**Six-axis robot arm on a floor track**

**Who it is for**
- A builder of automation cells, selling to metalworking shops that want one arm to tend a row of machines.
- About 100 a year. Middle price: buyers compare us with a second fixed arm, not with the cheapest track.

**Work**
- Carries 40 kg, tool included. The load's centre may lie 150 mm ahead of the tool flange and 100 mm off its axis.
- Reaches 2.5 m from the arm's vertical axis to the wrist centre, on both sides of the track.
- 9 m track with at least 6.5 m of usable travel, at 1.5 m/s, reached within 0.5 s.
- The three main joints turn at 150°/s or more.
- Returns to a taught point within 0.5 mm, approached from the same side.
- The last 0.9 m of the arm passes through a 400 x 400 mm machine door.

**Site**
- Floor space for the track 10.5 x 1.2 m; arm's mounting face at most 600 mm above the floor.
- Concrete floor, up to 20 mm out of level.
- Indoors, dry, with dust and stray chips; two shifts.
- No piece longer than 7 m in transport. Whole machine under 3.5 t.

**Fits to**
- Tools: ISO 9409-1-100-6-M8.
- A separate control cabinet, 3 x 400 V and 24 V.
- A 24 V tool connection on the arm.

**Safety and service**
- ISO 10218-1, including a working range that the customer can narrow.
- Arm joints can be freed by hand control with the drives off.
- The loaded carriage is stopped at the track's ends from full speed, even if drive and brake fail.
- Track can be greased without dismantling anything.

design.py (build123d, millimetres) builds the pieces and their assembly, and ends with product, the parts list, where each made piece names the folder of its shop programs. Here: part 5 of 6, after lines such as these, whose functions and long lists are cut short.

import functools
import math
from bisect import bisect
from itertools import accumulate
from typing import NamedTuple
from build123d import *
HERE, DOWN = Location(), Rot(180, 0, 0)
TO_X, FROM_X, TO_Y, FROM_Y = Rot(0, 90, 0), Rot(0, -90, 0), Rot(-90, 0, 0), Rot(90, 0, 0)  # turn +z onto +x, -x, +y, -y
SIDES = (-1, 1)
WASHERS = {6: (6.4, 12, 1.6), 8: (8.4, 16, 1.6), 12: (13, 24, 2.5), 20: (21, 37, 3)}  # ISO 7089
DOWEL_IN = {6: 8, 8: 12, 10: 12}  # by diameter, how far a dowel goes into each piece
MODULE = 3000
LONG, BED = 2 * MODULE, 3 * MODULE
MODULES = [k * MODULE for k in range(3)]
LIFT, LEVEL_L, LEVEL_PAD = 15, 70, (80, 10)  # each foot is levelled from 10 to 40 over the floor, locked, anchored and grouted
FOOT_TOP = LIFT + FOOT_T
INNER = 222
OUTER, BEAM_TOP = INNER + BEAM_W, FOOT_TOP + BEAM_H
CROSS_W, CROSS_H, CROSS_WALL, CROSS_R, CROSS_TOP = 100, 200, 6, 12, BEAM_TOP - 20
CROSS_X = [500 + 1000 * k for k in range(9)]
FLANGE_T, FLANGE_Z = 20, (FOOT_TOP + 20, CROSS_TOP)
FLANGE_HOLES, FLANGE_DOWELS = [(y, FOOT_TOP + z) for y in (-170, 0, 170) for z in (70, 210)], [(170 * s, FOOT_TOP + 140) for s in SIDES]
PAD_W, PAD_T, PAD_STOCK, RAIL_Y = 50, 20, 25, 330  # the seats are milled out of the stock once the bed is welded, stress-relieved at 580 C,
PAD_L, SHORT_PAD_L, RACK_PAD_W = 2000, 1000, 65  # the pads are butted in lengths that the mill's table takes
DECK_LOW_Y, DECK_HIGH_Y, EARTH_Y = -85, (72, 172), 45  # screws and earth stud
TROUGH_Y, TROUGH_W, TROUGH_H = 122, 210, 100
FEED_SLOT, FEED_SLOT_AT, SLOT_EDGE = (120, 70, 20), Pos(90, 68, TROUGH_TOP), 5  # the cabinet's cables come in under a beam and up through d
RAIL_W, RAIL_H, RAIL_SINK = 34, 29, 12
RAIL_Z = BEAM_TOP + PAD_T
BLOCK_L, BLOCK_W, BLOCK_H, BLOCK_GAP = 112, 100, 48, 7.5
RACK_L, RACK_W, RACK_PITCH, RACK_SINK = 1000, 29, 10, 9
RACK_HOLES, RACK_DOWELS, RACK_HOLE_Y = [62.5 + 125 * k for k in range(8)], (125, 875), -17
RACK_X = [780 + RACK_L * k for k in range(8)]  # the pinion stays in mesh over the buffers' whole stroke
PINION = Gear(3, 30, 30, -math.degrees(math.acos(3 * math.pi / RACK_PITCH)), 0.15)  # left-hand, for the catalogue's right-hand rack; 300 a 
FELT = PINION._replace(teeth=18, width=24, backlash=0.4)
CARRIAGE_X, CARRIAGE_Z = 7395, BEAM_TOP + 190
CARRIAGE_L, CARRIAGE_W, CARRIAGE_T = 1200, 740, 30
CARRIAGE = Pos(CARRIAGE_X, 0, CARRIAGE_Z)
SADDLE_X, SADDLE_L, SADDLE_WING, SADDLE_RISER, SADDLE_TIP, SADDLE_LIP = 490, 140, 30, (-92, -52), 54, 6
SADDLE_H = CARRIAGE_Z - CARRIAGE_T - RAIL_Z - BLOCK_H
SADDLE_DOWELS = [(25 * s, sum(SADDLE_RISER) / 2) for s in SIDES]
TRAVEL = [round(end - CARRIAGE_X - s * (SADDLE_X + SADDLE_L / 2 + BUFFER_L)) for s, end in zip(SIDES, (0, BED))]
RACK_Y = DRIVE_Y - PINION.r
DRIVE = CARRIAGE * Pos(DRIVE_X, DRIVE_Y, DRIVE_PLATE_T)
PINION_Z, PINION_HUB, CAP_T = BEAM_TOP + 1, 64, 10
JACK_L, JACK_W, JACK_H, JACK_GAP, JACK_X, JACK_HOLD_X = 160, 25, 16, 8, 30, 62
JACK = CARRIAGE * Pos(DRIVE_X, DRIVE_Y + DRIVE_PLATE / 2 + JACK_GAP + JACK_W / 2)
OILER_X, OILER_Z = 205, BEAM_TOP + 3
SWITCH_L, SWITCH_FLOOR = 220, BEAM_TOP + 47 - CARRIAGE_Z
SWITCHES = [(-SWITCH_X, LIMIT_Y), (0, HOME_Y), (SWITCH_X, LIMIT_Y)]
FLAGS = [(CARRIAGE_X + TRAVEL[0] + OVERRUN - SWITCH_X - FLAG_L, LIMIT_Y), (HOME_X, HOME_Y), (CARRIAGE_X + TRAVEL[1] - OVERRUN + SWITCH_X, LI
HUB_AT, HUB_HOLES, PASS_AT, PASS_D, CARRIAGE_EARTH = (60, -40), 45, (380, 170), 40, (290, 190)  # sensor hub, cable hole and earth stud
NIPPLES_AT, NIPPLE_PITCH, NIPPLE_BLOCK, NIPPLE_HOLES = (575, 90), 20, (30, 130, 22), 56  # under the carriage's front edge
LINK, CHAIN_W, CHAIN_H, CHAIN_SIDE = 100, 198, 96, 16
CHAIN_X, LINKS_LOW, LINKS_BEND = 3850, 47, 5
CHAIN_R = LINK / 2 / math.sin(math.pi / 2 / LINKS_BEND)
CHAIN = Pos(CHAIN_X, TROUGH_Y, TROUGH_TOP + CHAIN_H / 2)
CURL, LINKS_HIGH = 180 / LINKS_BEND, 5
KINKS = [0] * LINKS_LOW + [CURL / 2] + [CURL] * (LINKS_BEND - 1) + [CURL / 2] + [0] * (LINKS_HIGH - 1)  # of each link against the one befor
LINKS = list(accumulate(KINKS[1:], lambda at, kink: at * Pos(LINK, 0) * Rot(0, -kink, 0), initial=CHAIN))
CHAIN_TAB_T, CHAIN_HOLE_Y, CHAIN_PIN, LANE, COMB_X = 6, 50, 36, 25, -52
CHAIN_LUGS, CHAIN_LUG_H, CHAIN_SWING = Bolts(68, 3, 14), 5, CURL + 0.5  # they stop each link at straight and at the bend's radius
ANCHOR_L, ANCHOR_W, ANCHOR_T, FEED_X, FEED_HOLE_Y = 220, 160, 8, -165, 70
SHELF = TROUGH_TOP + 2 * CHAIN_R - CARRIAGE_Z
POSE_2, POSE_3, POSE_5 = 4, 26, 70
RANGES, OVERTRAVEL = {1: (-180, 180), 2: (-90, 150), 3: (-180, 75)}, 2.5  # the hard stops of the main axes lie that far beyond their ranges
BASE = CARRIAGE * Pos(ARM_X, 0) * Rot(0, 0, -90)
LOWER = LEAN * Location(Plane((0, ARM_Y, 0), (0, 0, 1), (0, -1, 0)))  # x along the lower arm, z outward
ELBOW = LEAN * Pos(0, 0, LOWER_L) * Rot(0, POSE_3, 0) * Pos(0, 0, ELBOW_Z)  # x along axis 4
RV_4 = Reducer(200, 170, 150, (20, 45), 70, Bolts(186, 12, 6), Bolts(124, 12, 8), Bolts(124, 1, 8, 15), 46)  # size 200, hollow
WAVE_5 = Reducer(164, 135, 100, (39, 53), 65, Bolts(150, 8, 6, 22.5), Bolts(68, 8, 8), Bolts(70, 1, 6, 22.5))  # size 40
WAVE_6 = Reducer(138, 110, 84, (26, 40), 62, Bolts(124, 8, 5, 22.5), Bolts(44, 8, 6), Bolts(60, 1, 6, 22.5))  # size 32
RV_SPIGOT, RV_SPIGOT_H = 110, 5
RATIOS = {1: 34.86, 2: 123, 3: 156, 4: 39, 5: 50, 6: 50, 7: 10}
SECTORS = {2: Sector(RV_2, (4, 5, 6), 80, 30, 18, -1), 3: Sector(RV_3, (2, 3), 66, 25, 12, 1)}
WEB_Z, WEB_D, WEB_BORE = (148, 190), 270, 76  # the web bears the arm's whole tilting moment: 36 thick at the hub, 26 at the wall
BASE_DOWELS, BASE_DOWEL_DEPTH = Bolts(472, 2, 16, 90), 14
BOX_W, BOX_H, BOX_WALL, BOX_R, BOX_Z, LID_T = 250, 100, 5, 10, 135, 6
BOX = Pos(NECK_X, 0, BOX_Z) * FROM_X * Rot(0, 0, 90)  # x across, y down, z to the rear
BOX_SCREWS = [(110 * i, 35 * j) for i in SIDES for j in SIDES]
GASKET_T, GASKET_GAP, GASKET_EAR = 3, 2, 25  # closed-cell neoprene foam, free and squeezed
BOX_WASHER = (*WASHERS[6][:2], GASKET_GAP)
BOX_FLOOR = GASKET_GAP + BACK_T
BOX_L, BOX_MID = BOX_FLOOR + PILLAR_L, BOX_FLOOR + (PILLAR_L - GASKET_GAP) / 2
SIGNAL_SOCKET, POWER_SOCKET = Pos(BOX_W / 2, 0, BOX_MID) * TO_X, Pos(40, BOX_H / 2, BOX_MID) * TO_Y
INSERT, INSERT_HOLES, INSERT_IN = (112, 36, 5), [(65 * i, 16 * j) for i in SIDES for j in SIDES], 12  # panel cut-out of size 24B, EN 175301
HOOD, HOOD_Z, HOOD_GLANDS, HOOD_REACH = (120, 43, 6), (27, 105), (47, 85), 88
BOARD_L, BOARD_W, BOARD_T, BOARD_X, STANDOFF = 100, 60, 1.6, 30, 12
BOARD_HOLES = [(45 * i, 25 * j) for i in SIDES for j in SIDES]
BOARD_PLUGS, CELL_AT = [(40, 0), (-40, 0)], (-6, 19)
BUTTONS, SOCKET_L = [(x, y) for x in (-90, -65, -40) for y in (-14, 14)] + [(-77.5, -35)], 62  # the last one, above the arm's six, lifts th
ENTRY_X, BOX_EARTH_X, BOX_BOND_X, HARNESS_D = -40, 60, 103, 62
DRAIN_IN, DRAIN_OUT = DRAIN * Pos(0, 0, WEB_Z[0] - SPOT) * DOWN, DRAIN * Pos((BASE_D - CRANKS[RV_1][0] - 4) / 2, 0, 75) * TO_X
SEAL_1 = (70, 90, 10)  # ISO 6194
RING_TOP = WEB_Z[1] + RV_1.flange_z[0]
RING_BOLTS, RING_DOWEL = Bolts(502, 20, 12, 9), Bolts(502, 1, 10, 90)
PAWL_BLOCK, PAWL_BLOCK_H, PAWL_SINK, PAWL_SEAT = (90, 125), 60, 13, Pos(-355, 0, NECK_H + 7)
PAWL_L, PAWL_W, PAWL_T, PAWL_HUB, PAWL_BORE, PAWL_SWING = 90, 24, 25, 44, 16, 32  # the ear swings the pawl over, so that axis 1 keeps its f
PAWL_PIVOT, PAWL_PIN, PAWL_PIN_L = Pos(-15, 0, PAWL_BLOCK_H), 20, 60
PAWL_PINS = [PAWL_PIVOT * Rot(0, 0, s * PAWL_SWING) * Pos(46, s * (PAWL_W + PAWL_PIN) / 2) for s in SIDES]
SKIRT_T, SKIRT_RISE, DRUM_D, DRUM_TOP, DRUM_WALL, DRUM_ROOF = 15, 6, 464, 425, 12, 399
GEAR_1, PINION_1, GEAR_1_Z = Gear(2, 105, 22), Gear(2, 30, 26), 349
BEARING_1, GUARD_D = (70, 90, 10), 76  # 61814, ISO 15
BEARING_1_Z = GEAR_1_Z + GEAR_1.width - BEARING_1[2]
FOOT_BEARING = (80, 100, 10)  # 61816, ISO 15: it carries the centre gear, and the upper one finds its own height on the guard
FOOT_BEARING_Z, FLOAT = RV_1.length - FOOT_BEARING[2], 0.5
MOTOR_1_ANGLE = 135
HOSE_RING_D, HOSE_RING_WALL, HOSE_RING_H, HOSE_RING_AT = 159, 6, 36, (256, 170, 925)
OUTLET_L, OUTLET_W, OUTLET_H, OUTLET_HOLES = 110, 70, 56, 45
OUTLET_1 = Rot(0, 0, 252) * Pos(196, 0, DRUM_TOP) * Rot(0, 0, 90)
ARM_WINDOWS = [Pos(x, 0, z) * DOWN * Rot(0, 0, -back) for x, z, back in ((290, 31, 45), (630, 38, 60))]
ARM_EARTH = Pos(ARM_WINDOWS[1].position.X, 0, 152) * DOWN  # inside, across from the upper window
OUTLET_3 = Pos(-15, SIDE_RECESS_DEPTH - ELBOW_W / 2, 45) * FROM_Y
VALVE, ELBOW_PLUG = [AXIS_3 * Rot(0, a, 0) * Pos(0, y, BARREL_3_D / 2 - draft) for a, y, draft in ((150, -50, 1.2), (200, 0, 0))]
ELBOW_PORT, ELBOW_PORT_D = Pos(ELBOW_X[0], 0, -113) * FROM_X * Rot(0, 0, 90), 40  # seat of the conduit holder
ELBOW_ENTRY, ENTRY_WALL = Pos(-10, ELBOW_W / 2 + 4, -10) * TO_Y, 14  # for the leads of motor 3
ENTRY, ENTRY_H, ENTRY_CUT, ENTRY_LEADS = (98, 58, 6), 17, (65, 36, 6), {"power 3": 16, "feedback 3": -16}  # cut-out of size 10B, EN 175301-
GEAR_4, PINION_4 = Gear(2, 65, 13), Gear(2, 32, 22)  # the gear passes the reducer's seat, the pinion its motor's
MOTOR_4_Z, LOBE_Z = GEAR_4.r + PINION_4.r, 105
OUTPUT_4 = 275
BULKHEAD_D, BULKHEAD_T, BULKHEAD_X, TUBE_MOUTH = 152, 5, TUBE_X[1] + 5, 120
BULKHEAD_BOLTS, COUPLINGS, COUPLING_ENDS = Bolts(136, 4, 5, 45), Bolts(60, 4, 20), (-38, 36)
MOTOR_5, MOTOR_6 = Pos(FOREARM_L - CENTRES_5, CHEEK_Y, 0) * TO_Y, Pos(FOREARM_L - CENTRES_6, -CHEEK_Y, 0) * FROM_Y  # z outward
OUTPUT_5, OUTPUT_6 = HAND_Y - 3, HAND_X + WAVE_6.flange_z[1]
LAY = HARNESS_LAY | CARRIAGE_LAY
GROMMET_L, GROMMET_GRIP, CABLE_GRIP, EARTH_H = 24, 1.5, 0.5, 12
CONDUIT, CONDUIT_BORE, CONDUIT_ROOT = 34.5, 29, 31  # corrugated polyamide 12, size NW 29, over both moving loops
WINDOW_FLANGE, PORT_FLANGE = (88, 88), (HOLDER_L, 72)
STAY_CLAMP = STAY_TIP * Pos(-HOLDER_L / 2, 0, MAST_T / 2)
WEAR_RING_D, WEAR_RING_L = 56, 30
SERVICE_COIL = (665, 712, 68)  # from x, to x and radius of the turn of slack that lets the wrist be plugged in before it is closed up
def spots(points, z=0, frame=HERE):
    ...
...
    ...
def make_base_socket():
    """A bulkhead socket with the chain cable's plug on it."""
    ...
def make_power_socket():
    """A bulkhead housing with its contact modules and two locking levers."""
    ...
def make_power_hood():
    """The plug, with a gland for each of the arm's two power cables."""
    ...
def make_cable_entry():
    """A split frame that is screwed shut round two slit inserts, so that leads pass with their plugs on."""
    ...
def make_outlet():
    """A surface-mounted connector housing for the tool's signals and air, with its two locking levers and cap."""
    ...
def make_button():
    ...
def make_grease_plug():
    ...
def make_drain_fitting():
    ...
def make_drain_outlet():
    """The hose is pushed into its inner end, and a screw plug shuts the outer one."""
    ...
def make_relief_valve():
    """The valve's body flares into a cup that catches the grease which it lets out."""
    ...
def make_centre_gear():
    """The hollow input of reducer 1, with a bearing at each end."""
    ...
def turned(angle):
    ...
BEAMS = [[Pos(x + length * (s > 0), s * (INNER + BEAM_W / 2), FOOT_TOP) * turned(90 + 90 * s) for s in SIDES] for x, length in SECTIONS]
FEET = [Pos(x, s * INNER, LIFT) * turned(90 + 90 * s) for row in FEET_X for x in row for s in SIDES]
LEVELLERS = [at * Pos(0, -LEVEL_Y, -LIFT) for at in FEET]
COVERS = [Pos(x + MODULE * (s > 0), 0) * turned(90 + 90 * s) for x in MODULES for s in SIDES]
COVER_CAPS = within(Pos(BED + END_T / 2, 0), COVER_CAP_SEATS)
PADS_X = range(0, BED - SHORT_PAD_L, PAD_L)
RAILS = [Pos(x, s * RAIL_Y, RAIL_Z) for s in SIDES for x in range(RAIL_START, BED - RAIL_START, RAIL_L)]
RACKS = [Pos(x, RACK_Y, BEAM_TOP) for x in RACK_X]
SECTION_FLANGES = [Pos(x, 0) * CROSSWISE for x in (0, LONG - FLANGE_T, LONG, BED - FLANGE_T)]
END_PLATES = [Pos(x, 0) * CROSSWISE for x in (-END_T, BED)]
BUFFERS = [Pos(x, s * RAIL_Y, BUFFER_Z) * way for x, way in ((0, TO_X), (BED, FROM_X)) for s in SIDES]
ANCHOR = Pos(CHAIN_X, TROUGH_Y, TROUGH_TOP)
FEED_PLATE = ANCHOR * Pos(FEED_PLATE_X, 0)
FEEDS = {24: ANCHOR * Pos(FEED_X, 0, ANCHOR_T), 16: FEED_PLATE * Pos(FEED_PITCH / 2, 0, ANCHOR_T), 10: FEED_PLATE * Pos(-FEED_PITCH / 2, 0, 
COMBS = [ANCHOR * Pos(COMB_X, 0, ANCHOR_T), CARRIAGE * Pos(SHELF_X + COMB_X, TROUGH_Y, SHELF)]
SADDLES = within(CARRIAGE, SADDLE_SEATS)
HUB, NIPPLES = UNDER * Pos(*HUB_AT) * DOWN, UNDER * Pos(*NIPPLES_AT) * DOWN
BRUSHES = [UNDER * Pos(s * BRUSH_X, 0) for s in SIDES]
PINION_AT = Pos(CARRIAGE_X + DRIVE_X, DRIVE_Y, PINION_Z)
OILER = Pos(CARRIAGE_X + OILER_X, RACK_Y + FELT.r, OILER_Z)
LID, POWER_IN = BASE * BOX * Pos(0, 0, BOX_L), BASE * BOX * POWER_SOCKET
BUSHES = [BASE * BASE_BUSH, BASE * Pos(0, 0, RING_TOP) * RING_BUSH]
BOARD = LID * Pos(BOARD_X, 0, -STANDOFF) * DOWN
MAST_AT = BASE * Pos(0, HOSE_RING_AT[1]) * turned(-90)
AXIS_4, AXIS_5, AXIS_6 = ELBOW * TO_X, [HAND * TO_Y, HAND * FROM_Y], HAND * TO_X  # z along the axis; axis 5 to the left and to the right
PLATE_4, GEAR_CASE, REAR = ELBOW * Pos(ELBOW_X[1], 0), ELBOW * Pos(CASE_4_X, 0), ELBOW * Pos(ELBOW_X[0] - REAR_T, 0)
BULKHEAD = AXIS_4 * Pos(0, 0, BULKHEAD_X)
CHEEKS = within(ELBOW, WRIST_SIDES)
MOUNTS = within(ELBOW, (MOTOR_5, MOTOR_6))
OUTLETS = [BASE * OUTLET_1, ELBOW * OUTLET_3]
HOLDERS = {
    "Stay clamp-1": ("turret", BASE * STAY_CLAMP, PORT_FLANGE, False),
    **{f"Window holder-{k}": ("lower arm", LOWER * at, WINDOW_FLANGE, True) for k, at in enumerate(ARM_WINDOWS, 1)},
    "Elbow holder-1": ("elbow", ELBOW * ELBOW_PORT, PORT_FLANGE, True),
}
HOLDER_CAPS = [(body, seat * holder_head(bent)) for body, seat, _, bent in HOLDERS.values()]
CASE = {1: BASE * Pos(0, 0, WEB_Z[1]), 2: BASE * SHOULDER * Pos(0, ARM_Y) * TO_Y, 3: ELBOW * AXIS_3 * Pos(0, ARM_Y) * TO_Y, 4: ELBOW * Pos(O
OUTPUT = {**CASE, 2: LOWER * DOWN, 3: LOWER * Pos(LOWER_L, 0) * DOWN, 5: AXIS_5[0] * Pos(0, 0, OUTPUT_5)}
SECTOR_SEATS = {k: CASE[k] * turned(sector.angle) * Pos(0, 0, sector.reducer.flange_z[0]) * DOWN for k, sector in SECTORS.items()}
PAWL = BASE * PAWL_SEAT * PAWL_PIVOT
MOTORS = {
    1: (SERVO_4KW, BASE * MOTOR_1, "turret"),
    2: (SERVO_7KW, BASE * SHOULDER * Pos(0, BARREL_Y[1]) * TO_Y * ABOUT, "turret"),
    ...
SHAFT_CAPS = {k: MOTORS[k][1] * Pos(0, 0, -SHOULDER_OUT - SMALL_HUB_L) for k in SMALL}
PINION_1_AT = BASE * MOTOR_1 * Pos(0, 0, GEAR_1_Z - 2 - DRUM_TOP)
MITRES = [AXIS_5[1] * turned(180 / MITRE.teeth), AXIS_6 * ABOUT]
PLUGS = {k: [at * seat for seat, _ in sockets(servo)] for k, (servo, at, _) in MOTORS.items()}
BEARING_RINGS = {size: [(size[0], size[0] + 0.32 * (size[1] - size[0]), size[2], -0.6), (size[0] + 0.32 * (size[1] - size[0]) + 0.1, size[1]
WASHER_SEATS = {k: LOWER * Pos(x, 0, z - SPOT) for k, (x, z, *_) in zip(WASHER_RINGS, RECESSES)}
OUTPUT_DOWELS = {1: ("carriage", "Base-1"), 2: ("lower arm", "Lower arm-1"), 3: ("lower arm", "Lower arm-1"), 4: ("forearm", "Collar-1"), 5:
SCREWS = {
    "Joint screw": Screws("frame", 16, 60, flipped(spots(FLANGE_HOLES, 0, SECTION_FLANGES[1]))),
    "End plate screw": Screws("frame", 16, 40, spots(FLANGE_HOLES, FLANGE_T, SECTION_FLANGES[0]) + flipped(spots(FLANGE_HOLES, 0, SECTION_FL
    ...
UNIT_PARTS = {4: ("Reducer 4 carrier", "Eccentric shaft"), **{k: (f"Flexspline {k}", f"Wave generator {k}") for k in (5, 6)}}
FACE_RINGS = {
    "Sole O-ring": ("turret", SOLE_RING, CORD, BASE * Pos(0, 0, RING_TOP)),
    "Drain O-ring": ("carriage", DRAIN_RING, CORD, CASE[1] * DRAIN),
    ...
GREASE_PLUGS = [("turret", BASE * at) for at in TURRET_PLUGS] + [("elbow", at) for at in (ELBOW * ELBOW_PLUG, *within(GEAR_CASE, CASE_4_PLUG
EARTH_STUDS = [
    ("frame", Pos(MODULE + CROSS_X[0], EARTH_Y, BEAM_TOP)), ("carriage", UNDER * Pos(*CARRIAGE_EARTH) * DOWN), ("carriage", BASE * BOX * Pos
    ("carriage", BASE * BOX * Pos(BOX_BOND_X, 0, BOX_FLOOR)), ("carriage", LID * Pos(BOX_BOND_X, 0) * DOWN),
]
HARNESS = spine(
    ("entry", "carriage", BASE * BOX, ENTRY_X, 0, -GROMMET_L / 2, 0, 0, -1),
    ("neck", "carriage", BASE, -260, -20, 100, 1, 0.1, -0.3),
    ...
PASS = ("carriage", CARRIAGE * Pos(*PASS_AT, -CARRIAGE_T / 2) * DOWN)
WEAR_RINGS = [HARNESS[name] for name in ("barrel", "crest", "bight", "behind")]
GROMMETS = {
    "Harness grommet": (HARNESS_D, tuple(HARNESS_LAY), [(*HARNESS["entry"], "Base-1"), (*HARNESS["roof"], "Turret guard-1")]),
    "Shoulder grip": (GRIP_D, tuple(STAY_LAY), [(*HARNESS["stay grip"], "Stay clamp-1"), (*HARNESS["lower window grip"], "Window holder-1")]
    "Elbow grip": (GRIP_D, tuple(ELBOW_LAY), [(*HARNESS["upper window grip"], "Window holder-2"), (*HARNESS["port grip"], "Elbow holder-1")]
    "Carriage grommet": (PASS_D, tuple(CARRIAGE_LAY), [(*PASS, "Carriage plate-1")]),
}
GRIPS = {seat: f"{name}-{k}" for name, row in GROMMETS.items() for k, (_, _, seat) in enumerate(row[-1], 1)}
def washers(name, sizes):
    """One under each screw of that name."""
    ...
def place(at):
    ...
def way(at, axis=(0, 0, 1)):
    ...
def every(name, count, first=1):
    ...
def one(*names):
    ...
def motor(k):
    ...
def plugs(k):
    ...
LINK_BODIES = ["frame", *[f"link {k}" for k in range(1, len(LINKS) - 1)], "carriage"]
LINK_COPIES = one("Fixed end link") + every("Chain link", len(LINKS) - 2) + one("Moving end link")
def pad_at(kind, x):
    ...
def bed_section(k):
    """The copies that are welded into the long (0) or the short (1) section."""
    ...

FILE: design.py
def all_joins():
    welds = [("Feed trough-1", "Chain anchor-1"), ("Feed trough-1", "Feed plate-1"), ("Connector box-1", "Box back-1"), ("Ring mast-1", "Hose ring-1")]  # MAG fillets
    for s in map(bed_section, (0, 1)):
        welds += [(beam, other) for beam in s["beams"] for other in s["crosses"] + s["flanges"]] + list(zip(s["beams"] * 6, s["feet"]))
        welds += list(zip(s["crosses"], s["bearers"])) + [pair for pads in s["pads"] for pair in zip(s["beams"] * 2, pads)]
    welds += [(pad_at("rack", x), f"Cross member-{k}") for k, x in enumerate(CROSS_X, 1)] + [(pad_at("rack", x), f"Switch flag-{k}") for k, (x, _) in enumerate(FLAGS, 1)]
    presses = [("Turret guard-1", "Turret-1"), ("Gear bearing inner-1", "Turret guard-1"), ("Gear bearing outer-1", "Centre gear-1"), ("Forearm guard-1", "Collar-1"), ("Base seal-1", "Base-1"), ("Elbow seal-1", "Motor plate-1"), ("Tube dowel-1", "Collar-1"), ("Tube dowel-2", "Wrist housing-1"), ("Tilt bearing inner-1", "Trunnion-1"), ("Tilt bearing outer-1", "Bearing cap-1")]
    presses += [("Foot bearing inner-1", "Centre gear-1"), ("Foot bearing outer-1", "Reducer 1 carrier-1"), ("Mitre seal-1", "Trunnion-1"), ("Gauge bush-1", "Base-1"), ("Gauge bush-2", "Slew ring-1"), ("Turret dowel-1", "Slew ring-1"), ("Feed grommet-1", "Feed trough-1")]
    presses += [(f"Reducer {k} dowel-1", seat) for k, (_, seat) in OUTPUT_DOWELS.items()] + [(dowel, "Carriage plate-1") for dowel in every("Saddle dowel", 8)]
    presses += [(dowel, pad_at("rack", x)) for dowel, x in zip(every("Rack dowel", 2 * len(RACKS)), [x0 + x for x0 in RACK_X for x in RACK_DOWELS])]
    for k in (1, 2):
        presses += [(f"Section dowel-{k}", "Section flange-2"), (f"Base dowel-{k}", "Carriage plate-1"), (f"Pawl pin-{k}", "Pawl block-1"), (f"Gear case dowel-{k}", "Elbow housing-1"), (f"Shaft bearing inner-{k}", "Mitre shaft-1"), (f"Shaft bearing outer-{k}", "Trunnion-1")]
    return [[a, b, "weld"] for a, b in welds] + [[a, b, "press"] for a, b in presses] + [[grip, seat, "clamp" if seat in HOLDERS else "press"] for seat, grip in GRIPS.items()]


def hinge(name, on, moves, at, limits=None, pose=0):
    """limits count from the robot's zero, and pose is where it stands."""
    return {"name": name, "type": "hinge", "on": on, "moves": moves, "at": place(at), "axis": way(at), **({"range": [end - pose for end in limits]} if limits else {})}


def shaft(body, on, at):
    return hinge(body, on, body, at)


def all_joints():
    return [
        {"name": "track", "type": "slide", "on": "frame", "moves": "carriage", "at": [CARRIAGE_X, -RAIL_Y, RAIL_Z + RAIL_H], "axis": [1, 0, 0], "range": TRAVEL},
        hinge("axis 1", "carriage", "turret", CASE[1] * Pos(0, 0, 70), RANGES[1]),
        hinge("axis 2", "turret", "lower arm", CASE[2] * Pos(0, 0, 60), RANGES[2], POSE_2),
        hinge("axis 3", "lower arm", "elbow", CASE[3] * Pos(0, 0, 44), RANGES[3], POSE_3),
        hinge("axis 4", "elbow", "forearm", AXIS_4 * Pos(0, 0, OUTPUT_4 - 17), (-400, 400)),
        hinge("axis 5", "forearm", "hand", CHEEKS[0], (-125, 120), POSE_5),
        hinge("axis 6", "hand", "flange", AXIS_6 * Pos(0, 0, OUTPUT_6 - 17), (-400, 400)),
        hinge("stop pawl", "carriage", "stop pawl", PAWL * Pos(0, 0, PAWL_T / 2), (-PAWL_SWING, PAWL_SWING)),
        shaft("track pinion", "carriage", DRIVE * Pos(0, 0, -100)), shaft("felt pinion", "carriage", OILER * Pos(0, 0, 12)),
        shaft("centre gear", "turret", BASE * Pos(0, 0, BEARING_1_Z + 5)), shaft("input 4", "elbow", AXIS_4 * Pos(0, 0, OUTPUT_4 - RV_4.length)),
        shaft("input 5", "forearm", CASE[5] * Pos(0, 0, WAVE_5.length)), shaft("input 6", "hand", AXIS_6 * Pos(0, 0, OUTPUT_6 - WAVE_6.length)),
        shaft("mitre shaft", "hand", AXIS_5[1] * Pos(0, 0, 90)),
        *[shaft(f"rotor {k}", body, at * Pos(0, 0, 10)) for k, (_, at, body) in MOTORS.items()],
        *[hinge(body, on, body, at * FROM_Y, (0, CHAIN_SWING), kink) | {"limp": True} for on, body, at, kink in zip(LINK_BODIES, LINK_BODIES[1:-1], LINKS[1:], KINKS[1:])],
    ]

def rolled(shift):
    """The values of the track and the chain's hinges when the chain's bend has moved by shift: its pins lie on two straights and a half circle."""
    lying, past = divmod(LINKS_LOW * LINK + shift, LINK)
    far = math.hypot(past, CHAIN_R)
    first = math.acos((far**2 + CHAIN_R**2 - LINK**2) / (2 * far * CHAIN_R)) - math.atan2(past, CHAIN_R)
    pins = [Vector(-past - LINK * k, -CHAIN_R) for k in range(int(lying), -1, -1)] + [polar(CHAIN_R, first + math.radians(CURL * k - 90)) for k in range(LINKS_BEND)]
    pins.append(Vector(pins[-1].X - math.sqrt(LINK**2 - (CHAIN_R - pins[-1].Y) ** 2), CHAIN_R))
    pins += [pins[-1] - Vector(LINK * k, 0) for k in range(1, len(LINKS) + 2 - len(pins))]
    kinks = [(b - a).get_angle(c - b) - rest for a, b, c, rest in zip(pins, pins[1:], pins[2:], KINKS[1:])]
    return {"track": round(pins[-1].X - pins[0].X - (2 * LINKS_LOW + LINKS_BEND - len(LINKS)) * LINK, 3), **{body: round(kink, 4) for body, kink in zip(LINK_BODIES[1:-1], kinks)}}


def run(travel, seconds, pose, to):
    count = round(abs(travel) * 4 / LINK)
    eased = lambda k: (1 - math.cos(math.pi * k / count)) / 2
    return [{"move": rolled(travel / 2 * k / count) | {axis: round(start + (to[axis] - start) * eased(k), 2) for axis, start in pose.items()}, "seconds": seconds / count, "steady": True} for k in range(1, count + 1)]


def couple(follows, drive, ratio, *between, **more):
    return {"follows": follows, "drive": drive, **({"ratio": ratio} if ratio else {}), "between": [name if name[-2] == "-" else name + "-1" for name in between], **more}


def all_couples():
    return [
        couple("track pinion", "track", -math.degrees(1 / PINION.r), "Track pinion", "Rack-8"),
        couple("felt pinion", "track", -math.degrees(1 / FELT.r), "Felt pinion", "Rack-7"),
        couple("rotor 7", "track pinion", RATIOS[7], "Sun gear", "Planet carrier", unit=True),
        couple("centre gear", "axis 1", -RATIOS[1], "Centre gear", "Reducer 1 carrier", unit=True),
        couple("rotor 1", "centre gear", -GEAR_1.teeth / PINION_1.teeth, "Turret pinion", "Centre gear"),
        couple("rotor 2", "axis 2", RATIOS[2], "Input gear 2", "Reducer 2 carrier", unit=True),
        couple("rotor 3", "axis 3", -RATIOS[3], "Input gear 3", "Reducer 3 carrier", unit=True),
        couple("input 4", "axis 4", -RATIOS[4], "Eccentric shaft", "Reducer 4 carrier", unit=True),
        couple("rotor 4", "input 4", GEAR_4.teeth / PINION_4.teeth, "Forearm pinion", "Forearm gear"),
        couple("input 5", "axis 5", -RATIOS[5], "Wave generator 5", "Flexspline 5", unit=True),
        couple("rotor 5", "input 5", None, "Motor pulley-1", "Tilt pulley", belt="Belt 5-1"),
        couple("input 6", "axis 6", -RATIOS[6], "Wave generator 6", "Flexspline 6", unit=True),
        couple("mitre shaft", "input 6", -1, "Mitre gear-1", "Mitre gear-2"),
        couple("rotor 6", "mitre shaft", None, "Motor pulley-2", "Mitre pulley", belt="Belt 6-1"),
    ]


def put(copies, frame=HERE, travel=60, axis=(0, 0, 1)):
    """A step in which the copies come along an axis of frame."""
    return [{"put": [copies] if isinstance(copies, str) else copies, "from": way(frame, axis), "travel": travel}]


def driven(*names):
    """The steps that drive these screws, one for each direction."""
    steps = []
    for name in names:
        row, sets = SCREWS[name], {}
        for copy, at in zip(every(name, len(row.places)), row.places):
            sets.setdefault(tuple(round(v, 4) + 0 for v in way(at)), (at, []))[1].append(copy)
        steps += [step for at, copies in sets.values() for step in put(copies, at, row.length + 2)]
    return steps


def singly(steps):
    """Screws that stand round a piece go in one after the other."""
    return [step | {"put": [copy]} for step in steps for copy in step["put"]]


def from_the_side(name, travel):
    """Screws of a bolt circle that an overhang covers in part come in along their radius, and take a torque wrench."""
    row = SCREWS[name]
    return [{"put": [copy], "path": [way(at, (0, 0, row.length + 10)), way(at, (travel, 0, 0))]} for copy, at in zip(every(name, len(row.places)), row.places)]


def group(name, first, *steps):
    return [{"group": name, "steps": [{"put": first}] + [step for some in steps for step in some]}]


def plugged(k):
    return put(plugs(k), PLUGS[k][0], 15)


def ringed(name):
    return put(f"{name} O-ring-1", FACE_RINGS[f"{name} O-ring"][-1], 20)


def earthed(k):
    return put(f"Earth stud-{k}", EARTH_STUDS[k - 1][1], 15)


def greased(*numbers):
    return [step for k in numbers for step in put(f"Grease plug-{k}", GREASE_PLUGS[k - 1][1], 20)]


def dowelled(k):
    return put(f"Reducer {k} dowel-1", OUTPUT[k], 20)


def track_order():
    steps = []
    for k, name in enumerate(("long section", "short section")):
        s = bed_section(k)
        steps += group(name, s["beams"][:1], put(s["crosses"] + s["flanges"], TO_Y), put(s["beams"][1], TO_Y), put(s["feet"], DOWN), *map(put, s["pads"]), put(s["bearers"] + s["flags"]), put(s["levellers"], DOWN, LEVEL_L))
    for k in (1, 2):
        steps += group(f"end {k}", [f"End plate-{k}"], put(every("Buffer", 2, 2 * k - 1), BUFFERS[2 * k - 1], 150))
    steps += group("anchored trough", ["Feed trough-1"], put(one("Chain anchor", "Feed plate"), travel=110))
    steps += group("track drive", one("Planetary case", "Planet carrier", "Sun gear"), put("Drive plate-1", DOWN, 220), driven("Planetary screw"), put("Track pinion-1", DOWN, 90), put("Pinion cap-1", DOWN), driven("Pinion screw"))
    steps += [{"put": ["@long section"]}] + put(every("Section dowel", 2), TO_X, 30) + put("@short section", TO_X) + driven("Joint screw") + put(every("Joint nut", 6), TO_X, 25) + put(every("Levelling nut", len(FEET)), travel=40)
    steps += [step for name in every("Rail", len(RAILS)) + every("Rack", len(RACKS)) for step in put(name)] + driven("Rail screw", "Rack screw") + put(every("Rack dowel", 2 * len(RACKS)), travel=45)
    for k, at in enumerate(SADDLES, 1):
        steps += group(f"guide {k}", [f"Guide block-{k}"], put(f"Saddle-{k}"), put(every("Block screw", 4, 4 * k - 3), travel=32))
    steps += group("switches", ["Switch bracket-1"], put(every("Track switch", 3), travel=35))
    steps += group("carriage", ["Carriage plate-1"], put(every("Saddle dowel", 8), DOWN, 20), *[put(f"@guide {k}", DOWN) for k in (1, 2, 3, 4)], driven("Saddle screw"), put("@switches", DOWN), driven("Switch bracket screw"), put("Sensor hub-1", DOWN), driven("Sensor hub screw"), put("Nipple block-1", DOWN), driven("Nipple block screw"), earthed(2), put("Carriage grommet-1"))
    ends = [put(f"@end {k}", at, 130) + put(every("End plate screw", 6, 6 * k - 5), at * DOWN, 42) for k, at in ((1, FROM_X), (2, TO_X))]
    steps += ends[1] + put(["Feed deck-1", "Deck-2"], travel=150) + put(["@anchored trough"], travel=150) + put("Trough-1", travel=150) + put(every("Deck screw", 18, 10), travel=150) + put("Feed grommet-1", travel=150) + earthed(1)
    steps += put("@carriage", FROM_X, CARRIAGE_X + CARRIAGE_L) + ends[0] + put("Deck-1", travel=150) + put(every("Deck screw", 9), travel=150)
    steps += [{"put": one("Oiler", "Felt pinion"), "path": [[0, 25, 0], [520, 0, 0], [0, 0, 250]]}] + driven("Oiler screw")
    steps += put("Rack brush-1", FROM_X, 100) + put("Rack brush-2", TO_X, 100) + driven("Rack brush screw")
    steps += [{"put": ["@track drive"], "path": [[0, 9, 0], [0, 0, 260]]}] + put(every("Drive plate washer", 4)) + driven("Drive plate screw") + put("Jack block-1") + driven("Jack block screw", "Jack screw") + put(every("Jack nut", 2), TO_Y, 10)
    steps += put(motor(7), travel=100) + driven("Track motor screw") + put("Sun gear screw-1", TO_Y, 75) + plugged(7) + put("Chain bracket-1") + driven("Chain bracket screw")
    steps += [{"put": [link], "in_place": "opened"} for link in LINK_COPIES]  # the chain comes snapped together, and its cross bars open for the cables
    steps += put(one("Feed connector", "Signal feed connector", "Track feed connector"), travel=110) + put(every("Cable comb", 2), travel=110) + driven("Anchor screw", "Chain screw")
    steps += [step for name, at in zip(every("Side cover", 6), COVERS) for step in put(name, at * FROM_Y, 150)] + driven("Cover screw")
    return steps + put(every("Cover cap", 2), travel=150) + driven("Cover cap screw")


def cycloid(k, *more):
    """A cycloidal reducer, ready to go in."""
    unit = one(f"Reducer {k} case", f"Reducer {k} carrier", f"Reducer {k} seal")
    return group(f"reducer {k}", unit, put(f"Reducer {k} O-ring-1", CASE[k] * DOWN if k == 1 else CASE[k], 200), *more)


def sealed_unit(k):
    return one(f"Reducer {k} case", *UNIT_PARTS[k])


def wrist_order():
    left, right = CHEEKS
    bearings = [[f"Shaft bearing {ring}-{k}" for ring in ("inner", "outer")] for k in (1, 2)]
    steps = group("mitre drive", ["Trunnion-1"], put("Trunnion O-ring-1", left), put("Mitre seal-1", right), put(bearings[0], left), put(bearings[1], right), put("Mitre shaft-1", left, 120), put("Key-1", MITRES[0] * TO_X, 10), put("Mitre gear-1", left), driven("Driving mitre screw"))
    steps += group("tilt bearing", ["Bearing cap-1"], put(one("Tilt bearing inner", "Tilt bearing outer"), left))
    steps += group("reducer 6", sealed_unit(6), put("Mitre gear-2", CASE[6]), driven("Driven mitre screw"), put("Reducer 6 O-ring-1", CASE[6], 120))
    for k, at in enumerate(MOUNTS, 1):
        steps += group(f"motor {4 + k}", motor(4 + k), put(f"Motor mount-{k}", at), put(every("Wrist motor screw", 4, 4 * k - 3), at * DOWN, 16), put(f"Motor pulley-{k}", at), put(f"Shaft cap-{1 + k}", at), driven(f"Motor {4 + k} pulley screw"), plugged(4 + k))
    steps += group("hand", ["Hand-1"], greased(9, 10), ringed("Hand")) + group("tool flange", ["Tool flange-1"], dowelled(6))
    return steps + group(
        "wrist", ["Wrist housing-1"], put("Tube dowel-2", AXIS_4 * DOWN), put("@hand", AXIS_4, 260), dowelled(5), put(sealed_unit(5), left, 80), put(every("Hand washer", WAVE_5.output_bolts.n), right, 20), driven("Hand screw"),
        put("@mitre drive", right, 130), driven("Trunnion screw"),
        put("@tilt bearing", right, 80), driven("Cheek screw"), put("@reducer 6", AXIS_6, 140), driven("Case 6 screw"), put("@tool flange", AXIS_6), driven("Tool flange screw"),
        put("Shaft spacer-1", right), put("Key-2", MITRES[0] * TO_X, 10), put("Mitre pulley-1", right), put("Tilt pulley-1", left), driven("Mitre pulley screw", "Tilt pulley screw"),
        put("@motor 5", left, 220), put("@motor 6", right, 220),
        [{"put": [belt], "in_place": "wound"} for belt in one("Belt 5", "Belt 6")],  # endless belts, slipped over the unflanged pulleys while the mounts are slack
        driven("Mount screw"), put("Belt cover-1", left), put("Belt cover-2", right), driven("Belt cover screw"),
    )


def arm_order():
    back = AXIS_4 * DOWN
    steps = wrist_order() + group("centre gear", ["Centre gear-1"], put(one("Gear bearing inner", "Gear bearing outer")), put(one("Foot bearing inner", "Foot bearing outer"), DOWN))
    steps += cycloid(1, put("Slew ring-1", DOWN, 120), driven("Case 1 screw"), put("Turret dowel-1"), put("Gauge bush-2", BUSHES[1], 15), put("@centre gear")) + cycloid(2) + cycloid(3)
    for k in (2, 3):
        steps += group(f"motor {k}", motor(k), put(f"Input gear {k}-1", CASE[k] * DOWN, 90), driven(f"Input gear {k} screw"))
    steps += group("motor 1", motor(1), put("Turret pinion-1", DOWN, 90), put("Turret pinion cap-1", DOWN), driven("Pinion 1 screw"))
    steps += group("motor 4", ["Motor plate-1"], put("Elbow seal-1", back), ringed("Motor 4"), put(motor(4), back), driven("Motor 4 screw"), put("Forearm pinion-1", AXIS_4), put("Shaft cap-1", AXIS_4), driven("Pinion 4 screw"))
    steps += group("reducer 4", sealed_unit(4), put("Forearm gear-1", back), driven("Gear 4 screw"))
    steps += group("collar", ["Collar-1"], put("Forearm guard-1", AXIS_4, 220), put("Tube dowel-1", AXIS_4), dowelled(4))
    steps += group("bulkhead", ["Bulkhead-1"], put(every("Wrist coupling", COUPLINGS.n), AXIS_4))
    steps += group(
        "elbow", ["Elbow housing-1"], put("@reducer 3", CASE[3] * DOWN, 200), put("Elbow stop-1", SECTOR_SEATS[3]), driven("Case 3 screw", "Elbow stop screw"), ringed("Motor 3"), put("@motor 3", CASE[3], 190), driven("Motor 3 screw"),
        put("Relief valve-1", ELBOW * VALVE), greased(6),
        put(every("Gear case dowel", 2), AXIS_4), put("@motor 4", AXIS_4, 230), put("Gear case-1", AXIS_4), driven("Gear case screw", "Gear case long screw", "Gear case low screw"), greased(7, 8), put("@reducer 4", AXIS_4, 170), driven("Case 4 screw"),
        put("@collar", AXIS_4, 200), put(every("Collar washer", RV_4.output_bolts.n), AXIS_4, 20), driven("Collar screw"), put("Forearm tube-1", AXIS_4), singly(driven("Tube screw")),
    )
    steps += group("mast", ["Ring mast-1"], put("Hose ring-1"))
    steps += group("lid", ["Connector lid-1"], put(every("Brake release button", 7), LID), put(every("Board spacer", 4), BOARD), put(every("Spacer screw seal", 4), LID, 20), driven("Spacer screw"), put("Board-1", BOARD), driven("Board screw"), earthed(6))
    steps += group("box", ["Connector box-1"], put("Box back-1", LID * DOWN), earthed(5), put("Base socket-1", BASE * BOX * SIGNAL_SOCKET), put("Power socket-1", POWER_IN), driven("Power socket screw"))
    steps += group("lower arm", ["Lower arm-1"], ringed("Spigot 2"), ringed("Spigot 3"), dowelled(2), dowelled(3), earthed(4))
    steps += group("pawl block", ["Pawl block-1"], put(every("Pawl pin", 2)))
    return steps + group(
        "arm", ["Base-1"], put("Base seal-1"), ringed("Spigot 1"), ringed("Drain"), dowelled(1), put("Gauge bush-1", BUSHES[0], 15), put("@reducer 1", travel=120), driven("Carrier 1 screw"),
        put("Drain fitting-1", DOWN, 15), put("Drain outlet-1", BASE * DRAIN_OUT, 30), ringed("Sole"), put("Turret-1", travel=120), from_the_side("Turret screw", 250), put("Turret guard-1", travel=280),
        put("@pawl block"), driven("Pawl block screw"), put("Stop pawl-1"), put("Pawl screw-1"), ringed("Motor 1"), put("@motor 1", travel=100), driven("Motor 1 screw"),
        put("@reducer 2", CASE[2] * DOWN, 280), put("Shoulder stop-1", SECTOR_SEATS[2]), driven("Case 2 screw", "Shoulder stop screw"), ringed("Motor 2"), put("@motor 2", CASE[2], 200), driven("Motor 2 screw"),
        greased(1, 2, 3, 4, 5), put("Harness stay-1"), driven("Stay screw"),
        put("@lower arm", LOWER), put("Carrier 2 washer-1", LOWER, 170), driven("Carrier 2 screw"), put("@elbow", CASE[3]), put("Carrier 3 washer-1", LOWER, 170), driven("Carrier 3 screw"),
        # Here, with the forearm's mouth, the elbow's rear and both windows open, the harness is drawn in toward the base, crimped contacts first. These are latched
        # into the base's sockets last. Holders and conduits are threaded on along the way, and each slit grommet goes round the harness
        *map(plugged, (1, 2, 3, 4)), put("Cable entry-1", ELBOW * ELBOW_ENTRY, 20), driven("Cable entry screw"), put("Tool outlet-1"), put("Tool outlet-2", OUTLETS[1]), driven("Turret outlet screw", "Elbow outlet screw"),
        put("@bulkhead", AXIS_4), driven("Bulkhead screw"), *[put(holder, seat, 30) for holder, (_, seat, _, _) in HOLDERS.items()], driven("Elbow holder screw", "Window holder screw", "Stay clamp screw"),
        *[put(GRIPS[holder], seat, 30) + put(f"Holder cap-{k}", seat, 30) for k, (holder, (_, seat, _, _)) in enumerate(HOLDERS.items(), 1)], driven("Elbow cap screw", "Window cap screw", "Stay cap screw"),
        put("Elbow cover-1", back), driven("Elbow cover screw"), put("@mast", travel=40), driven("Mast screw"),
        # The wrist hangs 250 off its flange while its four leads are plugged into the bulkhead
        put("@wrist", AXIS_4, 250), singly(driven("Wrist screw")),
        put("Harness grommet-2"), put("Harness grommet-1", LID), earthed(3), put("Box gasket-1", LID), put(every("Box washer", 4), LID, 20), put("@box", LID), put(every("Box pillar", 4), LID, 110),
        put("Box gasket-2", LID), put("@lid", LID), put(every("Box screw seal", 4), LID, 20), driven("Box screw"), put("Power hood-1", POWER_IN, 20),
    )


def all_order():
    return track_order() + arm_order() + put(every("Base dowel", 2)) + put("@arm") + singly(put(every("Base washer", 4), travel=20) + driven("Base screw"))


def drive(joint, k, rated, peak, speed, **more):
    return {"joint": joint, "by": motor(k)[:2], "rated": rated, "peak": peak, "speed": speed, "brake": True, **more}


# ================================================================ cables
EARTH = "#9ac41c plastic"


def via(body, frame, *stations):
    """Stations (x, y, z, dx, dy, dz) in frame, as places whose z runs along the cable."""
    return [(body, frame * Location(Plane(s[:3], z_dir=s[3:]))) for s in stations]


def gripped(name, body, at):
    """A cable's way through a grommet."""
    return [(body, at * lane(name) * Pos(0, 0, s * GROMMET_L / 2)) for s in SIDES]


def bundled(name, last):
    """A cable's own track in the harness, as far as the station at which it branches off."""
    seats, names = [at for row in GROMMETS.values() for _, at, _ in row[-1]], list(HARNESS)
    return [station for body, at in map(HARNESS.get, names[:names.index(last) + 1]) for station in (gripped(name, body, at) if at in seats else [(body, at * lane(name))])]


def into(k, n):
    """The end of a cable in plug n of motor k."""
    servo, _, body = MOTORS[k]
    _, h, tail = PLUG[sockets(servo)[n][1]]
    return [(body, PLUGS[k][n] * Pos(tail, 0, h) * (FROM_X if tail else DOWN))]


def on_stud(k, facing=DOWN):
    body, at = EARTH_STUDS[k - 1]
    return [(body, at * Pos(0, 0, EARTH_H) * facing)]


def cable(d, route, finish="black rubber"):
    return {"d": d, "finish": finish, "through": [[body, place(at), way(at)] for body, at in route]}


def on_carriage(*stations):
    return via("carriage", CARRIAGE, *stations)


def track_cables():
    def chain(y, size, y0, *beside):
        """From a feed connector, past those before it at (size, y, z), and along the chain in the lane y."""
        start = via("frame", FEEDS[size], (22, y0, 26, 1, 0, 0))
        start += [station for other, *at in beside for station in via("frame", FEEDS[other], (-30, *at, 1, 0, 0), (22, *at, 1, 0, 0))]
        links = [(body, at * Pos(LINK / 2, y) * TO_X) for body, at in zip(LINK_BODIES, LINKS)]
        return start + via("frame", CHAIN, (COMB_X, y, 0, 1, 0, 0)) + links + on((575, TROUGH_Y + y, SHELF + CHAIN_H / 2 - 18, -1, 0, -0.4))

    on, hood = on_carriage, [[("carriage", POWER_IN * Pos(HOOD_REACH, 0, z) * FROM_X)] for z in HOOD_GLANDS]
    hub_x, hub_y, hub_z = *HUB_AT, -CARRIAGE_T - 10
    cables = [
        cable(20, chain(LANE, 24, LANE) + on((260, 330, 60, -1, 0.7, -0.15)) + hood[0]),
        cable(20, chain(2 * LANE, 24, 2 * LANE) + on((260, 370, 28, -1, 0.7, -0.15)) + hood[1]),
        cable(16, chain(3 * LANE - 2, 16, 35, (24, 73, 24)) + on((300, 380, 135, -1, 0.7, 0)) + [("carriage", BASE * BOX * SIGNAL_SOCKET * Pos(0, 0, SOCKET_L) * DOWN)]),
        cable(6, chain(0, 24, 0) + on((420, 165, 42, -1, 0.3, 0)) + gripped("carriage earth", *PASS) + on((335, 182, -72, -1, 0.1, 0)) + on_stud(2), EARTH),
        cable(6, chain(-LANE, 16, -15, (24, -68, 38)) + on((420, 150, 42, -1, 0.3, 0)) + gripped("switches", *PASS) + on((330, 125, -62, -1, -0.9, 0), (hub_x + HUB_HOLES + 8, hub_y, hub_z, -1, 0, 0))),
        cable(9, chain(-2 * LANE, 16, -35, (24, -70, 26)) + on((475, 60, 125, -1, -0.2, 0.2), (427, 12, 190, 0, 0, 1)) + into(7, 1)),
        cable(12, chain(-3 * LANE, 10, -25, (16, -90, 20), (24, -90, 20)) + on((460, 45, 62, -1, 0, -0.1), (383, 36, 130, 0, 0, 1)) + into(7, 0)),
        cable(6, via("frame", FEEDS[24], (-22, -57, 14, -1, 0, 0), (-140, EARTH_Y - TROUGH_Y, 26, -1, 0, 0)) + on_stud(1), EARTH),
    ]
    for k, (x, y) in enumerate(SWITCHES):
        s, z = (-1, -1, 1)[k], -75 + 8 * k
        cables += [cable(4, on((x, y, SWITCH_FLOOR + 26, 0, 0, 1), (x + 30 * s, y, z, s, 0, 0), (160 * s, -165, z, 0, 1, 0), (hub_x + 25 * (k - 1), hub_y - 18, hub_z, 0, 1, 0)))]
    return cables


def coiled(start, end):
    """A lead's turn of slack behind the wrist's mouth, from one angle about axis 4 to another."""
    (x0, x1, r), sweep = SERVICE_COIL, (end - start) % 360 + 240
    stations = [(25, (x0 - 20, 0.6 * r, 0, 0.6, 0.5, 0.6))] + [(90 + sweep * k / 4, (x0 + (x1 - x0) * k / 4, r, 0, 0.2, 0, 1)) for k in range(5)]
    return [via("forearm", ELBOW * Rot(start + angle, 0, 0), station)[0] for angle, station in stations]


def arm_cables():
    box, x5, x6, plate = BASE * BOX, MOTOR_5.position.X, MOTOR_6.position.X, BULKHEAD * Pos(0, 0, BULKHEAD_T)
    signals = box * SIGNAL_SOCKET * Pos(0, 0, -10) * DOWN

    def contacts(k):
        return via("carriage", box * Pos(POWER_SOCKET.position), (60 - 15 * k, -INSERT_IN, 0, -0.7, -1, 0.2))

    def harness(name, last, end):
        x, y, _ = (box.inverse() * HARNESS["entry"][1] * lane(name)).position
        start = contacts(int(name[-1])) if "power" in name else [("carriage", signals * lane(name, 0.45)), *via("carriage", box, (x + BOX_MID, y, BOX_MID, -1, 0, 0))]
        return cable(LAY[name][0], start + bundled(name, last) + end)

    cables = []
    for n, (s, kind) in enumerate(zip(SIDES, ("power", "feedback"))):
        entry = ELBOW * ELBOW_ENTRY * Pos(ENTRY_LEADS[f"{kind} 3"], 0)
        ends = {
            1: ("roof", via("turret", BASE, (26, 75, 495 - 14 * n, 0, 1, 0), (-50, 225 - 10 * n, 465 - 14 * n, -0.8, 0.6, 0), (-185 + 60 * n, 215 + 5 * n, 470 + 20 * n, -0.6, -0.6, 0.5))),
            2: ("roof", via("turret", BASE, (25, 55, 600 - 20 * n, 0.15, 0.45, 0.9), (85, 150, 725 - 35 * n, 0.45, 0.8, 0.3))),
            3: ("sill", via("elbow", ELBOW, (-70 - 8 * n, 25 + 10 * n, -45, 0.6, 0.6, 0.5)) + [("elbow", entry * Pos(0, 0, z)) for z in (-ENTRY_WALL, ENTRY_H)]),
            4: ("sill", via("elbow", ELBOW, (-92, 14 * s, -45, 0, 0, 1), (-128, 14 * s, MOTOR_4_Z - 34, 0, 0, 1))),
        }
        cables += [harness(f"{kind} {k}", last, end + into(k, n)) for k, (last, end) in ends.items()]
        tails = {5: [(x6 - 10, -45, -62 * s, 1, -0.3, 0), (x5 - 30, -78, -64 * s, 1, -0.2, 0), (x5, -93, -36 * s, 0, 0, s)], 6: [(x6 - 22, 93, 14 * s, 1, 0, 0)]}
        for k, tail in tails.items():
            number = (2 * k + n) % COUPLINGS.n
            rear, front = [[("forearm", COUPLINGS.at(z, plate)[number])] for z in COUPLING_ENDS]
            slack = coiled(90 * (number - 1), math.degrees(math.atan2(tail[0][2], tail[0][1])))
            cables += [harness(f"{kind} {k}", "coil 3", rear), cable(LAY[f"{kind} {k}"][0], front + slack + via("forearm", ELBOW, *tail) + into(k, n))]
    return cables + [
        harness("turret outlet", "roof", via("turret", BASE, (24, -45, 490, 0.2, -1, 0), (10, -100, 465, -1, -0.6, -0.2)) + via("turret", BASE * OUTLET_1, (0, OUTLET_W / 2 - 5, 22, 0, -1, 0))),
        harness("elbow outlet", "box", via("elbow", ELBOW * OUTLET_3, (0, 0, -30, 0, 0, 1), (0, 0, 0, 0, 0, 1))),
        cable(6, contacts(1.5) + on_stud(3), EARTH),
        cable(4, on_stud(3, HERE) + on_stud(5), EARTH),
        cable(4, on_stud(5, HERE) + via("carriage", box, (BOX_BOND_X - 20, -28, BOX_MID, 0, 0, 1)) + on_stud(6), EARTH),
        cable(LAY["arm earth"][0], on_stud(3, HERE) + bundled("arm earth", "high") + via("lower arm", LOWER * ARM_EARTH, (-20, 0, EARTH_H + 20, 1, 0, 0)) + on_stud(4), EARTH),
        cable(6, [("carriage", signals)] + via("carriage", BOARD, (*BOARD_PLUGS[0], 12, 0, 0, -1))),
        cable(6, contacts(0) + via("carriage", BOARD, (BOARD_PLUGS[0][0], 10, 12, 0, 0, -1))),
        *[cable(3, via("carriage", LID, (x, y, LID_T - 28, 0, 0, -1), (x + 16, y, -42, 1, 0, 0)) + via("carriage", BOARD, (BOARD_PLUGS[1][0], -y / 2, 12, 0, 0, -1))) for x, y in BUTTONS],
    ]


def conduits():
    """Each runs from the mouth of one holder to the next, and carries two split wear rings that are clipped into its corrugations."""
    names, ends = list(HARNESS), (("stay mouth", "lower window mouth"), ("upper window mouth", "port mouth"))
    rings = [cable(WEAR_RING_D, [(body, at * Pos(0, 0, s * WEAR_RING_L / 2)) for s in SIDES], "black plastic") for body, at in WEAR_RINGS]
    return [cable(CONDUIT, [HARNESS[name] for name in names[names.index(first):names.index(last) + 1]], "black plastic") for first, last in ends] + rings


def grease_lines():
    """From the nipple block to the inner end of each guide block and to the oiler, and from reducer 1 to its outlet."""
    (x0, y0), (w, _, h), low = NIPPLES_AT, NIPPLE_BLOCK, RAIL_Z + RAIL_H + 9 - CARRIAGE_Z
    high, end, inboard = -CARRIAGE_T - h / 2, SADDLE_X - BLOCK_L / 2, RAIL_Y - 70
    start = lambda k: (x0 - w / 2, y0 + NIPPLE_PITCH * (k - 2), high, -1, 0, 0)
    block_end = lambda i, j: [(i * (end - 60), j * inboard, high - 40, 0, 0.3 * j, -1), (i * (end - 50), j * (RAIL_Y - 25), low, 0.3 * i, j, 0), (i * end, j * RAIL_Y, low, i, 0, 0)]
    routes = [
        [start(0), (520, -60, high, 0, -1, 0), (495, -175, high, -0.7, -1, 0), (410, -218, high - 5, -1, -0.2, -0.2), *block_end(1, -1)],
        [start(1), (300, 40, high, -1, -0.4, 0), (OILER_X, RACK_Y + FELT.r + 30, high - 10, 0, -1, 0)],
        [start(2), (-250, y0, high, -1, 0, 0), (-360, -180, high, -0.1, -1, 0), *block_end(-1, -1)],
        [start(3), (-250, y0 + NIPPLE_PITCH, high, -1, 0, 0), *block_end(-1, 1)],
        [start(4), (430, 200, high, -0.4, 1, 0), *block_end(1, 1)],
    ]
    drain = [("carriage", BASE * DRAIN_IN * Pos(0, 0, 22)), ("carriage", BASE * DRAIN_OUT * Pos(0, 0, -26))]
    return [cable(4, on_carriage(*route), "white plastic") for route in routes] + [cable(10, drain, "white plastic")]


def all_cables():
    return track_cables() + arm_cables() + conduits() + grease_lines()


if __name__ == "__main__":
    assembly = Compound(children=[
        *[at * make_beam(LONG) for at in BEAMS[0]],  # Long beam
        *[at * make_beam(MODULE) for at in BEAMS[1]],  # Short beam
        *[Pos(x, 0, CROSS_TOP) * make_cross_member() for x in CROSS_X],  # Cross member
        *[Pos(x, 0, CROSS_TOP) * make_bearer() for x in CROSS_X],  # Bearer
        *[at * make_foot() for at in FEET],  # Foot
        *[at * make_levelling_screw() for at in LEVELLERS],  # Levelling screw
        *[at * Pos(0, 0, FOOT_TOP) * make_nut(20) for at in LEVELLERS],  # Levelling nut
        *[at * make_section_flange() for at in SECTION_FLANGES],  # Section flange
        *[Pos(x, -RAIL_Y, BEAM_TOP) * make_rail_pad(PAD_L, True) for x in PADS_X],  # Long rail pad
        Pos(BED - SHORT_PAD_L, -RAIL_Y, BEAM_TOP) * make_rail_pad(SHORT_PAD_L, True),  # Short rail pad-1
        *[Pos(x, RAIL_Y, BEAM_TOP) * make_rail_pad(PAD_L, False) for x in PADS_X],  # Long follower pad
        Pos(BED - SHORT_PAD_L, RAIL_Y, BEAM_TOP) * make_rail_pad(SHORT_PAD_L, False),  # Short follower pad-1
        *[Pos(x, -INNER, CROSS_TOP) * make_rack_pad(PAD_L) for x in PADS_X],  # Long rack pad
        Pos(BED - SHORT_PAD_L, -INNER, CROSS_TOP) * make_rack_pad(SHORT_PAD_L),  # Short rack pad-1
        *[Pos(x, y, CROSS_TOP + PAD_STOCK) * make_switch_flag() for x, y in FLAGS],  # Switch flag

        *[at * make_dowel(16, 2 * FLANGE_T) for at in spots(FLANGE_DOWELS, 0, SECTION_FLANGES[1])],  # Section dowel
        *[at * make_nut(16) for at in spots(FLANGE_HOLES, FLANGE_T, SECTION_FLANGES[2])],  # Joint nut
        *[at * make_rail() for at in RAILS],  # Rail
        *[at * make_rack() for at in RACKS],  # Rack
        *[at * Pos(x, RACK_HOLE_Y, RACK_W - 40) * make_dowel(8, 40) for at in RACKS for x in RACK_DOWELS],  # Rack dowel
        *[Pos(x, 0) * make_deck(False) for x in MODULES[::2]],  # Deck
        Pos(MODULE, 0) * make_deck(True),  # Feed deck-1
        Pos(LONG, 0) * make_trough(False),  # Trough-1
        Pos(MODULE, 0) * make_trough(True),  # Feed trough-1
        Pos(MODULE, 0) * FEED_SLOT_AT * make_feed_grommet(),  # Feed grommet-1
        *[at * make_side_cover() for at in COVERS],  # Side cover
        *[at * make_cover_cap() for at in COVER_CAPS],  # Cover cap
        *[at * make_end_plate() for at in END_PLATES],  # End plate
        *[at * make_buffer() for at in BUFFERS],  # Buffer
        ANCHOR * make_chain_anchor(),  # Chain anchor-1
        FEED_PLATE * make_feed_plate(),  # Feed plate-1
        FEEDS[24] * make_feed_connector(24),  # Feed connector-1
        FEEDS[16] * make_feed_connector(16),  # Signal feed connector-1
        FEEDS[10] * make_feed_connector(10),  # Track feed connector-1
        *[at * make_cable_comb() for at in COMBS],  # Cable comb
        LINKS[0] * make_chain_link(0, ANCHOR_T - CHAIN_H / 2),  # Fixed end link-1
        *[at * make_chain_link() for at in LINKS[1:-1]],  # Chain link
        LINKS[-1] * make_chain_link(LINK, CHAIN_H / 2),  # Moving end link-1
        CARRIAGE * make_carriage_plate(),  # Carriage plate-1
        *[at * make_saddle() for at in SADDLES],  # Saddle
        *[at * make_dowel(8, 2 * DOWEL_IN[8]) for seat in SADDLES for at in spots(SADDLE_DOWELS, SADDLE_H - DOWEL_IN[8], seat)],  # Saddle dowel
        *[at * Pos(0, 0, -BLOCK_H) * make_guide_block() for at in SADDLES],  # Guide block
        DRIVE * make_drive_plate(),  # Drive plate-1
        *washers("Drive plate screw", WASHERS[12]),  # Drive plate washer
        JACK * make_jack_block(),  # Jack block-1
        *[JACK * Pos(s * JACK_X, JACK_W / 2, JACK_H / 2) * TO_Y * make_nut(8) for s in SIDES],  # Jack nut
        DRIVE * make_planet_case(),  # Planetary case-1
        DRIVE * make_planet_carrier(),  # Planet carrier-1
        DRIVE * turned(90) * make_planet_sun(),  # Sun gear-1
        PINION_AT * make_gear(*TRACK_PINION),  # Track pinion-1
        PINION_AT * make_cap(PINION_CAP),  # Pinion cap-1
        OILER * make_oiler(),  # Oiler-1
        OILER * turned(twist(FELT, OILER_Z - PINION_Z)) * make_felt_pinion(),  # Felt pinion-1
        CARRIAGE * make_switch_bracket(),  # Switch bracket-1
        *[at * make_switch() for at in spots(SWITCHES, SWITCH_FLOOR, CARRIAGE)],  # Track switch
        HUB * make_sensor_hub(),  # Sensor hub-1
        NIPPLES * make_nipple_block(),  # Nipple block-1
        *[at * make_rack_brush() for at in BRUSHES],  # Rack brush
        CARRIAGE * Pos(0, TROUGH_Y) * turned(-90) * make_chain_bracket(),  # Chain bracket-1
        BASE * make_base(),  # Base-1
        *washers("Base screw", WASHERS[20]),  # Base washer
        *[at * make_dowel(16, 30) for at in BASE_DOWELS.at(-18, BASE)],  # Base dowel
        BASE * Pos(0, 0, WEB_Z[1] + RV_SPIGOT_H - SEAL_1[2]) * make_lip_seal(*SEAL_1),  # Base seal-1
        BASE * BOX * make_connector_box(),  # Connector box-1
        BASE * BOX * Pos(0, 0, GASKET_GAP) * make_box_back(),  # Box back-1
        *[at * make_ring(*BOX_WASHER) for at in spots(BOX_SCREWS, 0, BASE * BOX)],  # Box washer
        *[at * make_pillar() for at in spots(BOX_SCREWS, BOX_FLOOR, BASE * BOX)],  # Box pillar
        *[BASE * BOX * Pos(0, 0, z - GASKET_T / 2) * make_box_gasket() for z in (GASKET_GAP / 2, BOX_L - GASKET_GAP / 2)],  # Box gasket
        *washers("Box screw", BONDED_SEALS[6]),  # Box screw seal
        *washers("Spacer screw", BONDED_SEALS[3]),  # Spacer screw seal
        BASE * BOX * SIGNAL_SOCKET * make_base_socket(),  # Base socket-1
        POWER_IN * make_power_socket(),  # Power socket-1
        POWER_IN * make_power_hood(),  # Power hood-1
        BASE * DRAIN_IN * make_drain_fitting(),  # Drain fitting-1
        BASE * DRAIN_OUT * make_drain_outlet(),  # Drain outlet-1
        *[at * make_gauge_bush() for at in BUSHES],  # Gauge bush
        BASE * PAWL_SEAT * make_pawl_block(),  # Pawl block-1
        *[BASE * PAWL_SEAT * at * Pos(0, 0, PAWL_T - PAWL_PIN_L) * make_dowel(PAWL_PIN, PAWL_PIN_L) for at in PAWL_PINS],  # Pawl pin
        PAWL * make_stop_pawl(),  # Stop pawl-1
        PAWL * make_shoulder_screw(),  # Pawl screw-1
        SECTOR_SEATS[2] * make_stop_sector(SECTORS[2]),  # Shoulder stop-1
        SECTOR_SEATS[3] * make_stop_sector(SECTORS[3]),  # Elbow stop-1
        LID * make_connector_lid(),  # Connector lid-1
        *[at * make_button() for at in spots(BUTTONS, LID_T, LID)],  # Brake release button
        *[at * make_board_spacer() for at in spots(BOARD_HOLES, -STANDOFF, LID * Pos(BOARD_X, 0))],  # Board spacer
        BOARD * make_board(),  # Board-1
        BASE * Pos(0, 0, RING_TOP) * make_slew_ring(),  # Slew ring-1
        RING_DOWEL.at(RING_TOP - 16, BASE)[0] * make_dowel(10, 30),  # Turret dowel-1
        BASE * make_turret(),  # Turret-1
        BASE * Pos(0, 0, DRUM_TOP) * make_turret_guard(),  # Turret guard-1
        *[at * make_grease_plug() for _, at in GREASE_PLUGS],  # Grease plug
        MAST_AT * make_ring_mast(),  # Ring mast-1
        BASE * Pos(*HOSE_RING_AT) * make_hose_ring(),  # Hose ring-1
        BASE * make_harness_stay(),  # Harness stay-1
        *[at * make_outlet() for at in OUTLETS],  # Tool outlet
        CASE[1] * turned(MOTOR_1_ANGLE + 180 / GEAR_1.teeth) * make_centre_gear(),  # Centre gear-1
        BASE * Pos(0, 0, BEARING_1_Z) * make_ring(*BEARING_RINGS[BEARING_1][0]),  # Gear bearing inner-1
        BASE * Pos(0, 0, BEARING_1_Z) * make_ring(*BEARING_RINGS[BEARING_1][1]),  # Gear bearing outer-1
        CASE[1] * Pos(0, 0, FOOT_BEARING_Z) * make_ring(*BEARING_RINGS[FOOT_BEARING][0]),  # Foot bearing inner-1
        CASE[1] * Pos(0, 0, FOOT_BEARING_Z) * make_ring(*BEARING_RINGS[FOOT_BEARING][1]),  # Foot bearing outer-1
        PINION_1_AT * make_gear(*TURRET_PINION),  # Turret pinion-1
        PINION_1_AT * make_cap(TURRET_CAP),  # Turret pinion cap-1
        *[at * make_cap(SHAFT_CAP) for at in SHAFT_CAPS.values()],  # Shaft cap
        LOWER * make_lower_arm(),  # Lower arm-1
        WASHER_SEATS[2] * make_washer_ring(2),  # Carrier 2 washer-1
        WASHER_SEATS[3] * make_washer_ring(3),  # Carrier 3 washer-1
        *[at * make_earth_stud() for _, at in EARTH_STUDS],  # Earth stud
        ELBOW * make_elbow(),  # Elbow housing-1
        ELBOW * VALVE * make_relief_valve(),  # Relief valve-1
        ELBOW * ELBOW_ENTRY * make_cable_entry(),  # Cable entry-1
        BASE * STAY_CLAMP * make_conduit_holder(PORT_FLANGE, False),  # Stay clamp-1
        *[LOWER * at * make_conduit_holder(WINDOW_FLANGE, True) for at in ARM_WINDOWS],  # Window holder
        ELBOW * ELBOW_PORT * make_conduit_holder(PORT_FLANGE, True),  # Elbow holder-1
        *[at * make_holder_cap() for _, at in HOLDER_CAPS],  # Holder cap
        REAR * make_elbow_cover(),  # Elbow cover-1
        PLATE_4 * make_motor_plate(),  # Motor plate-1
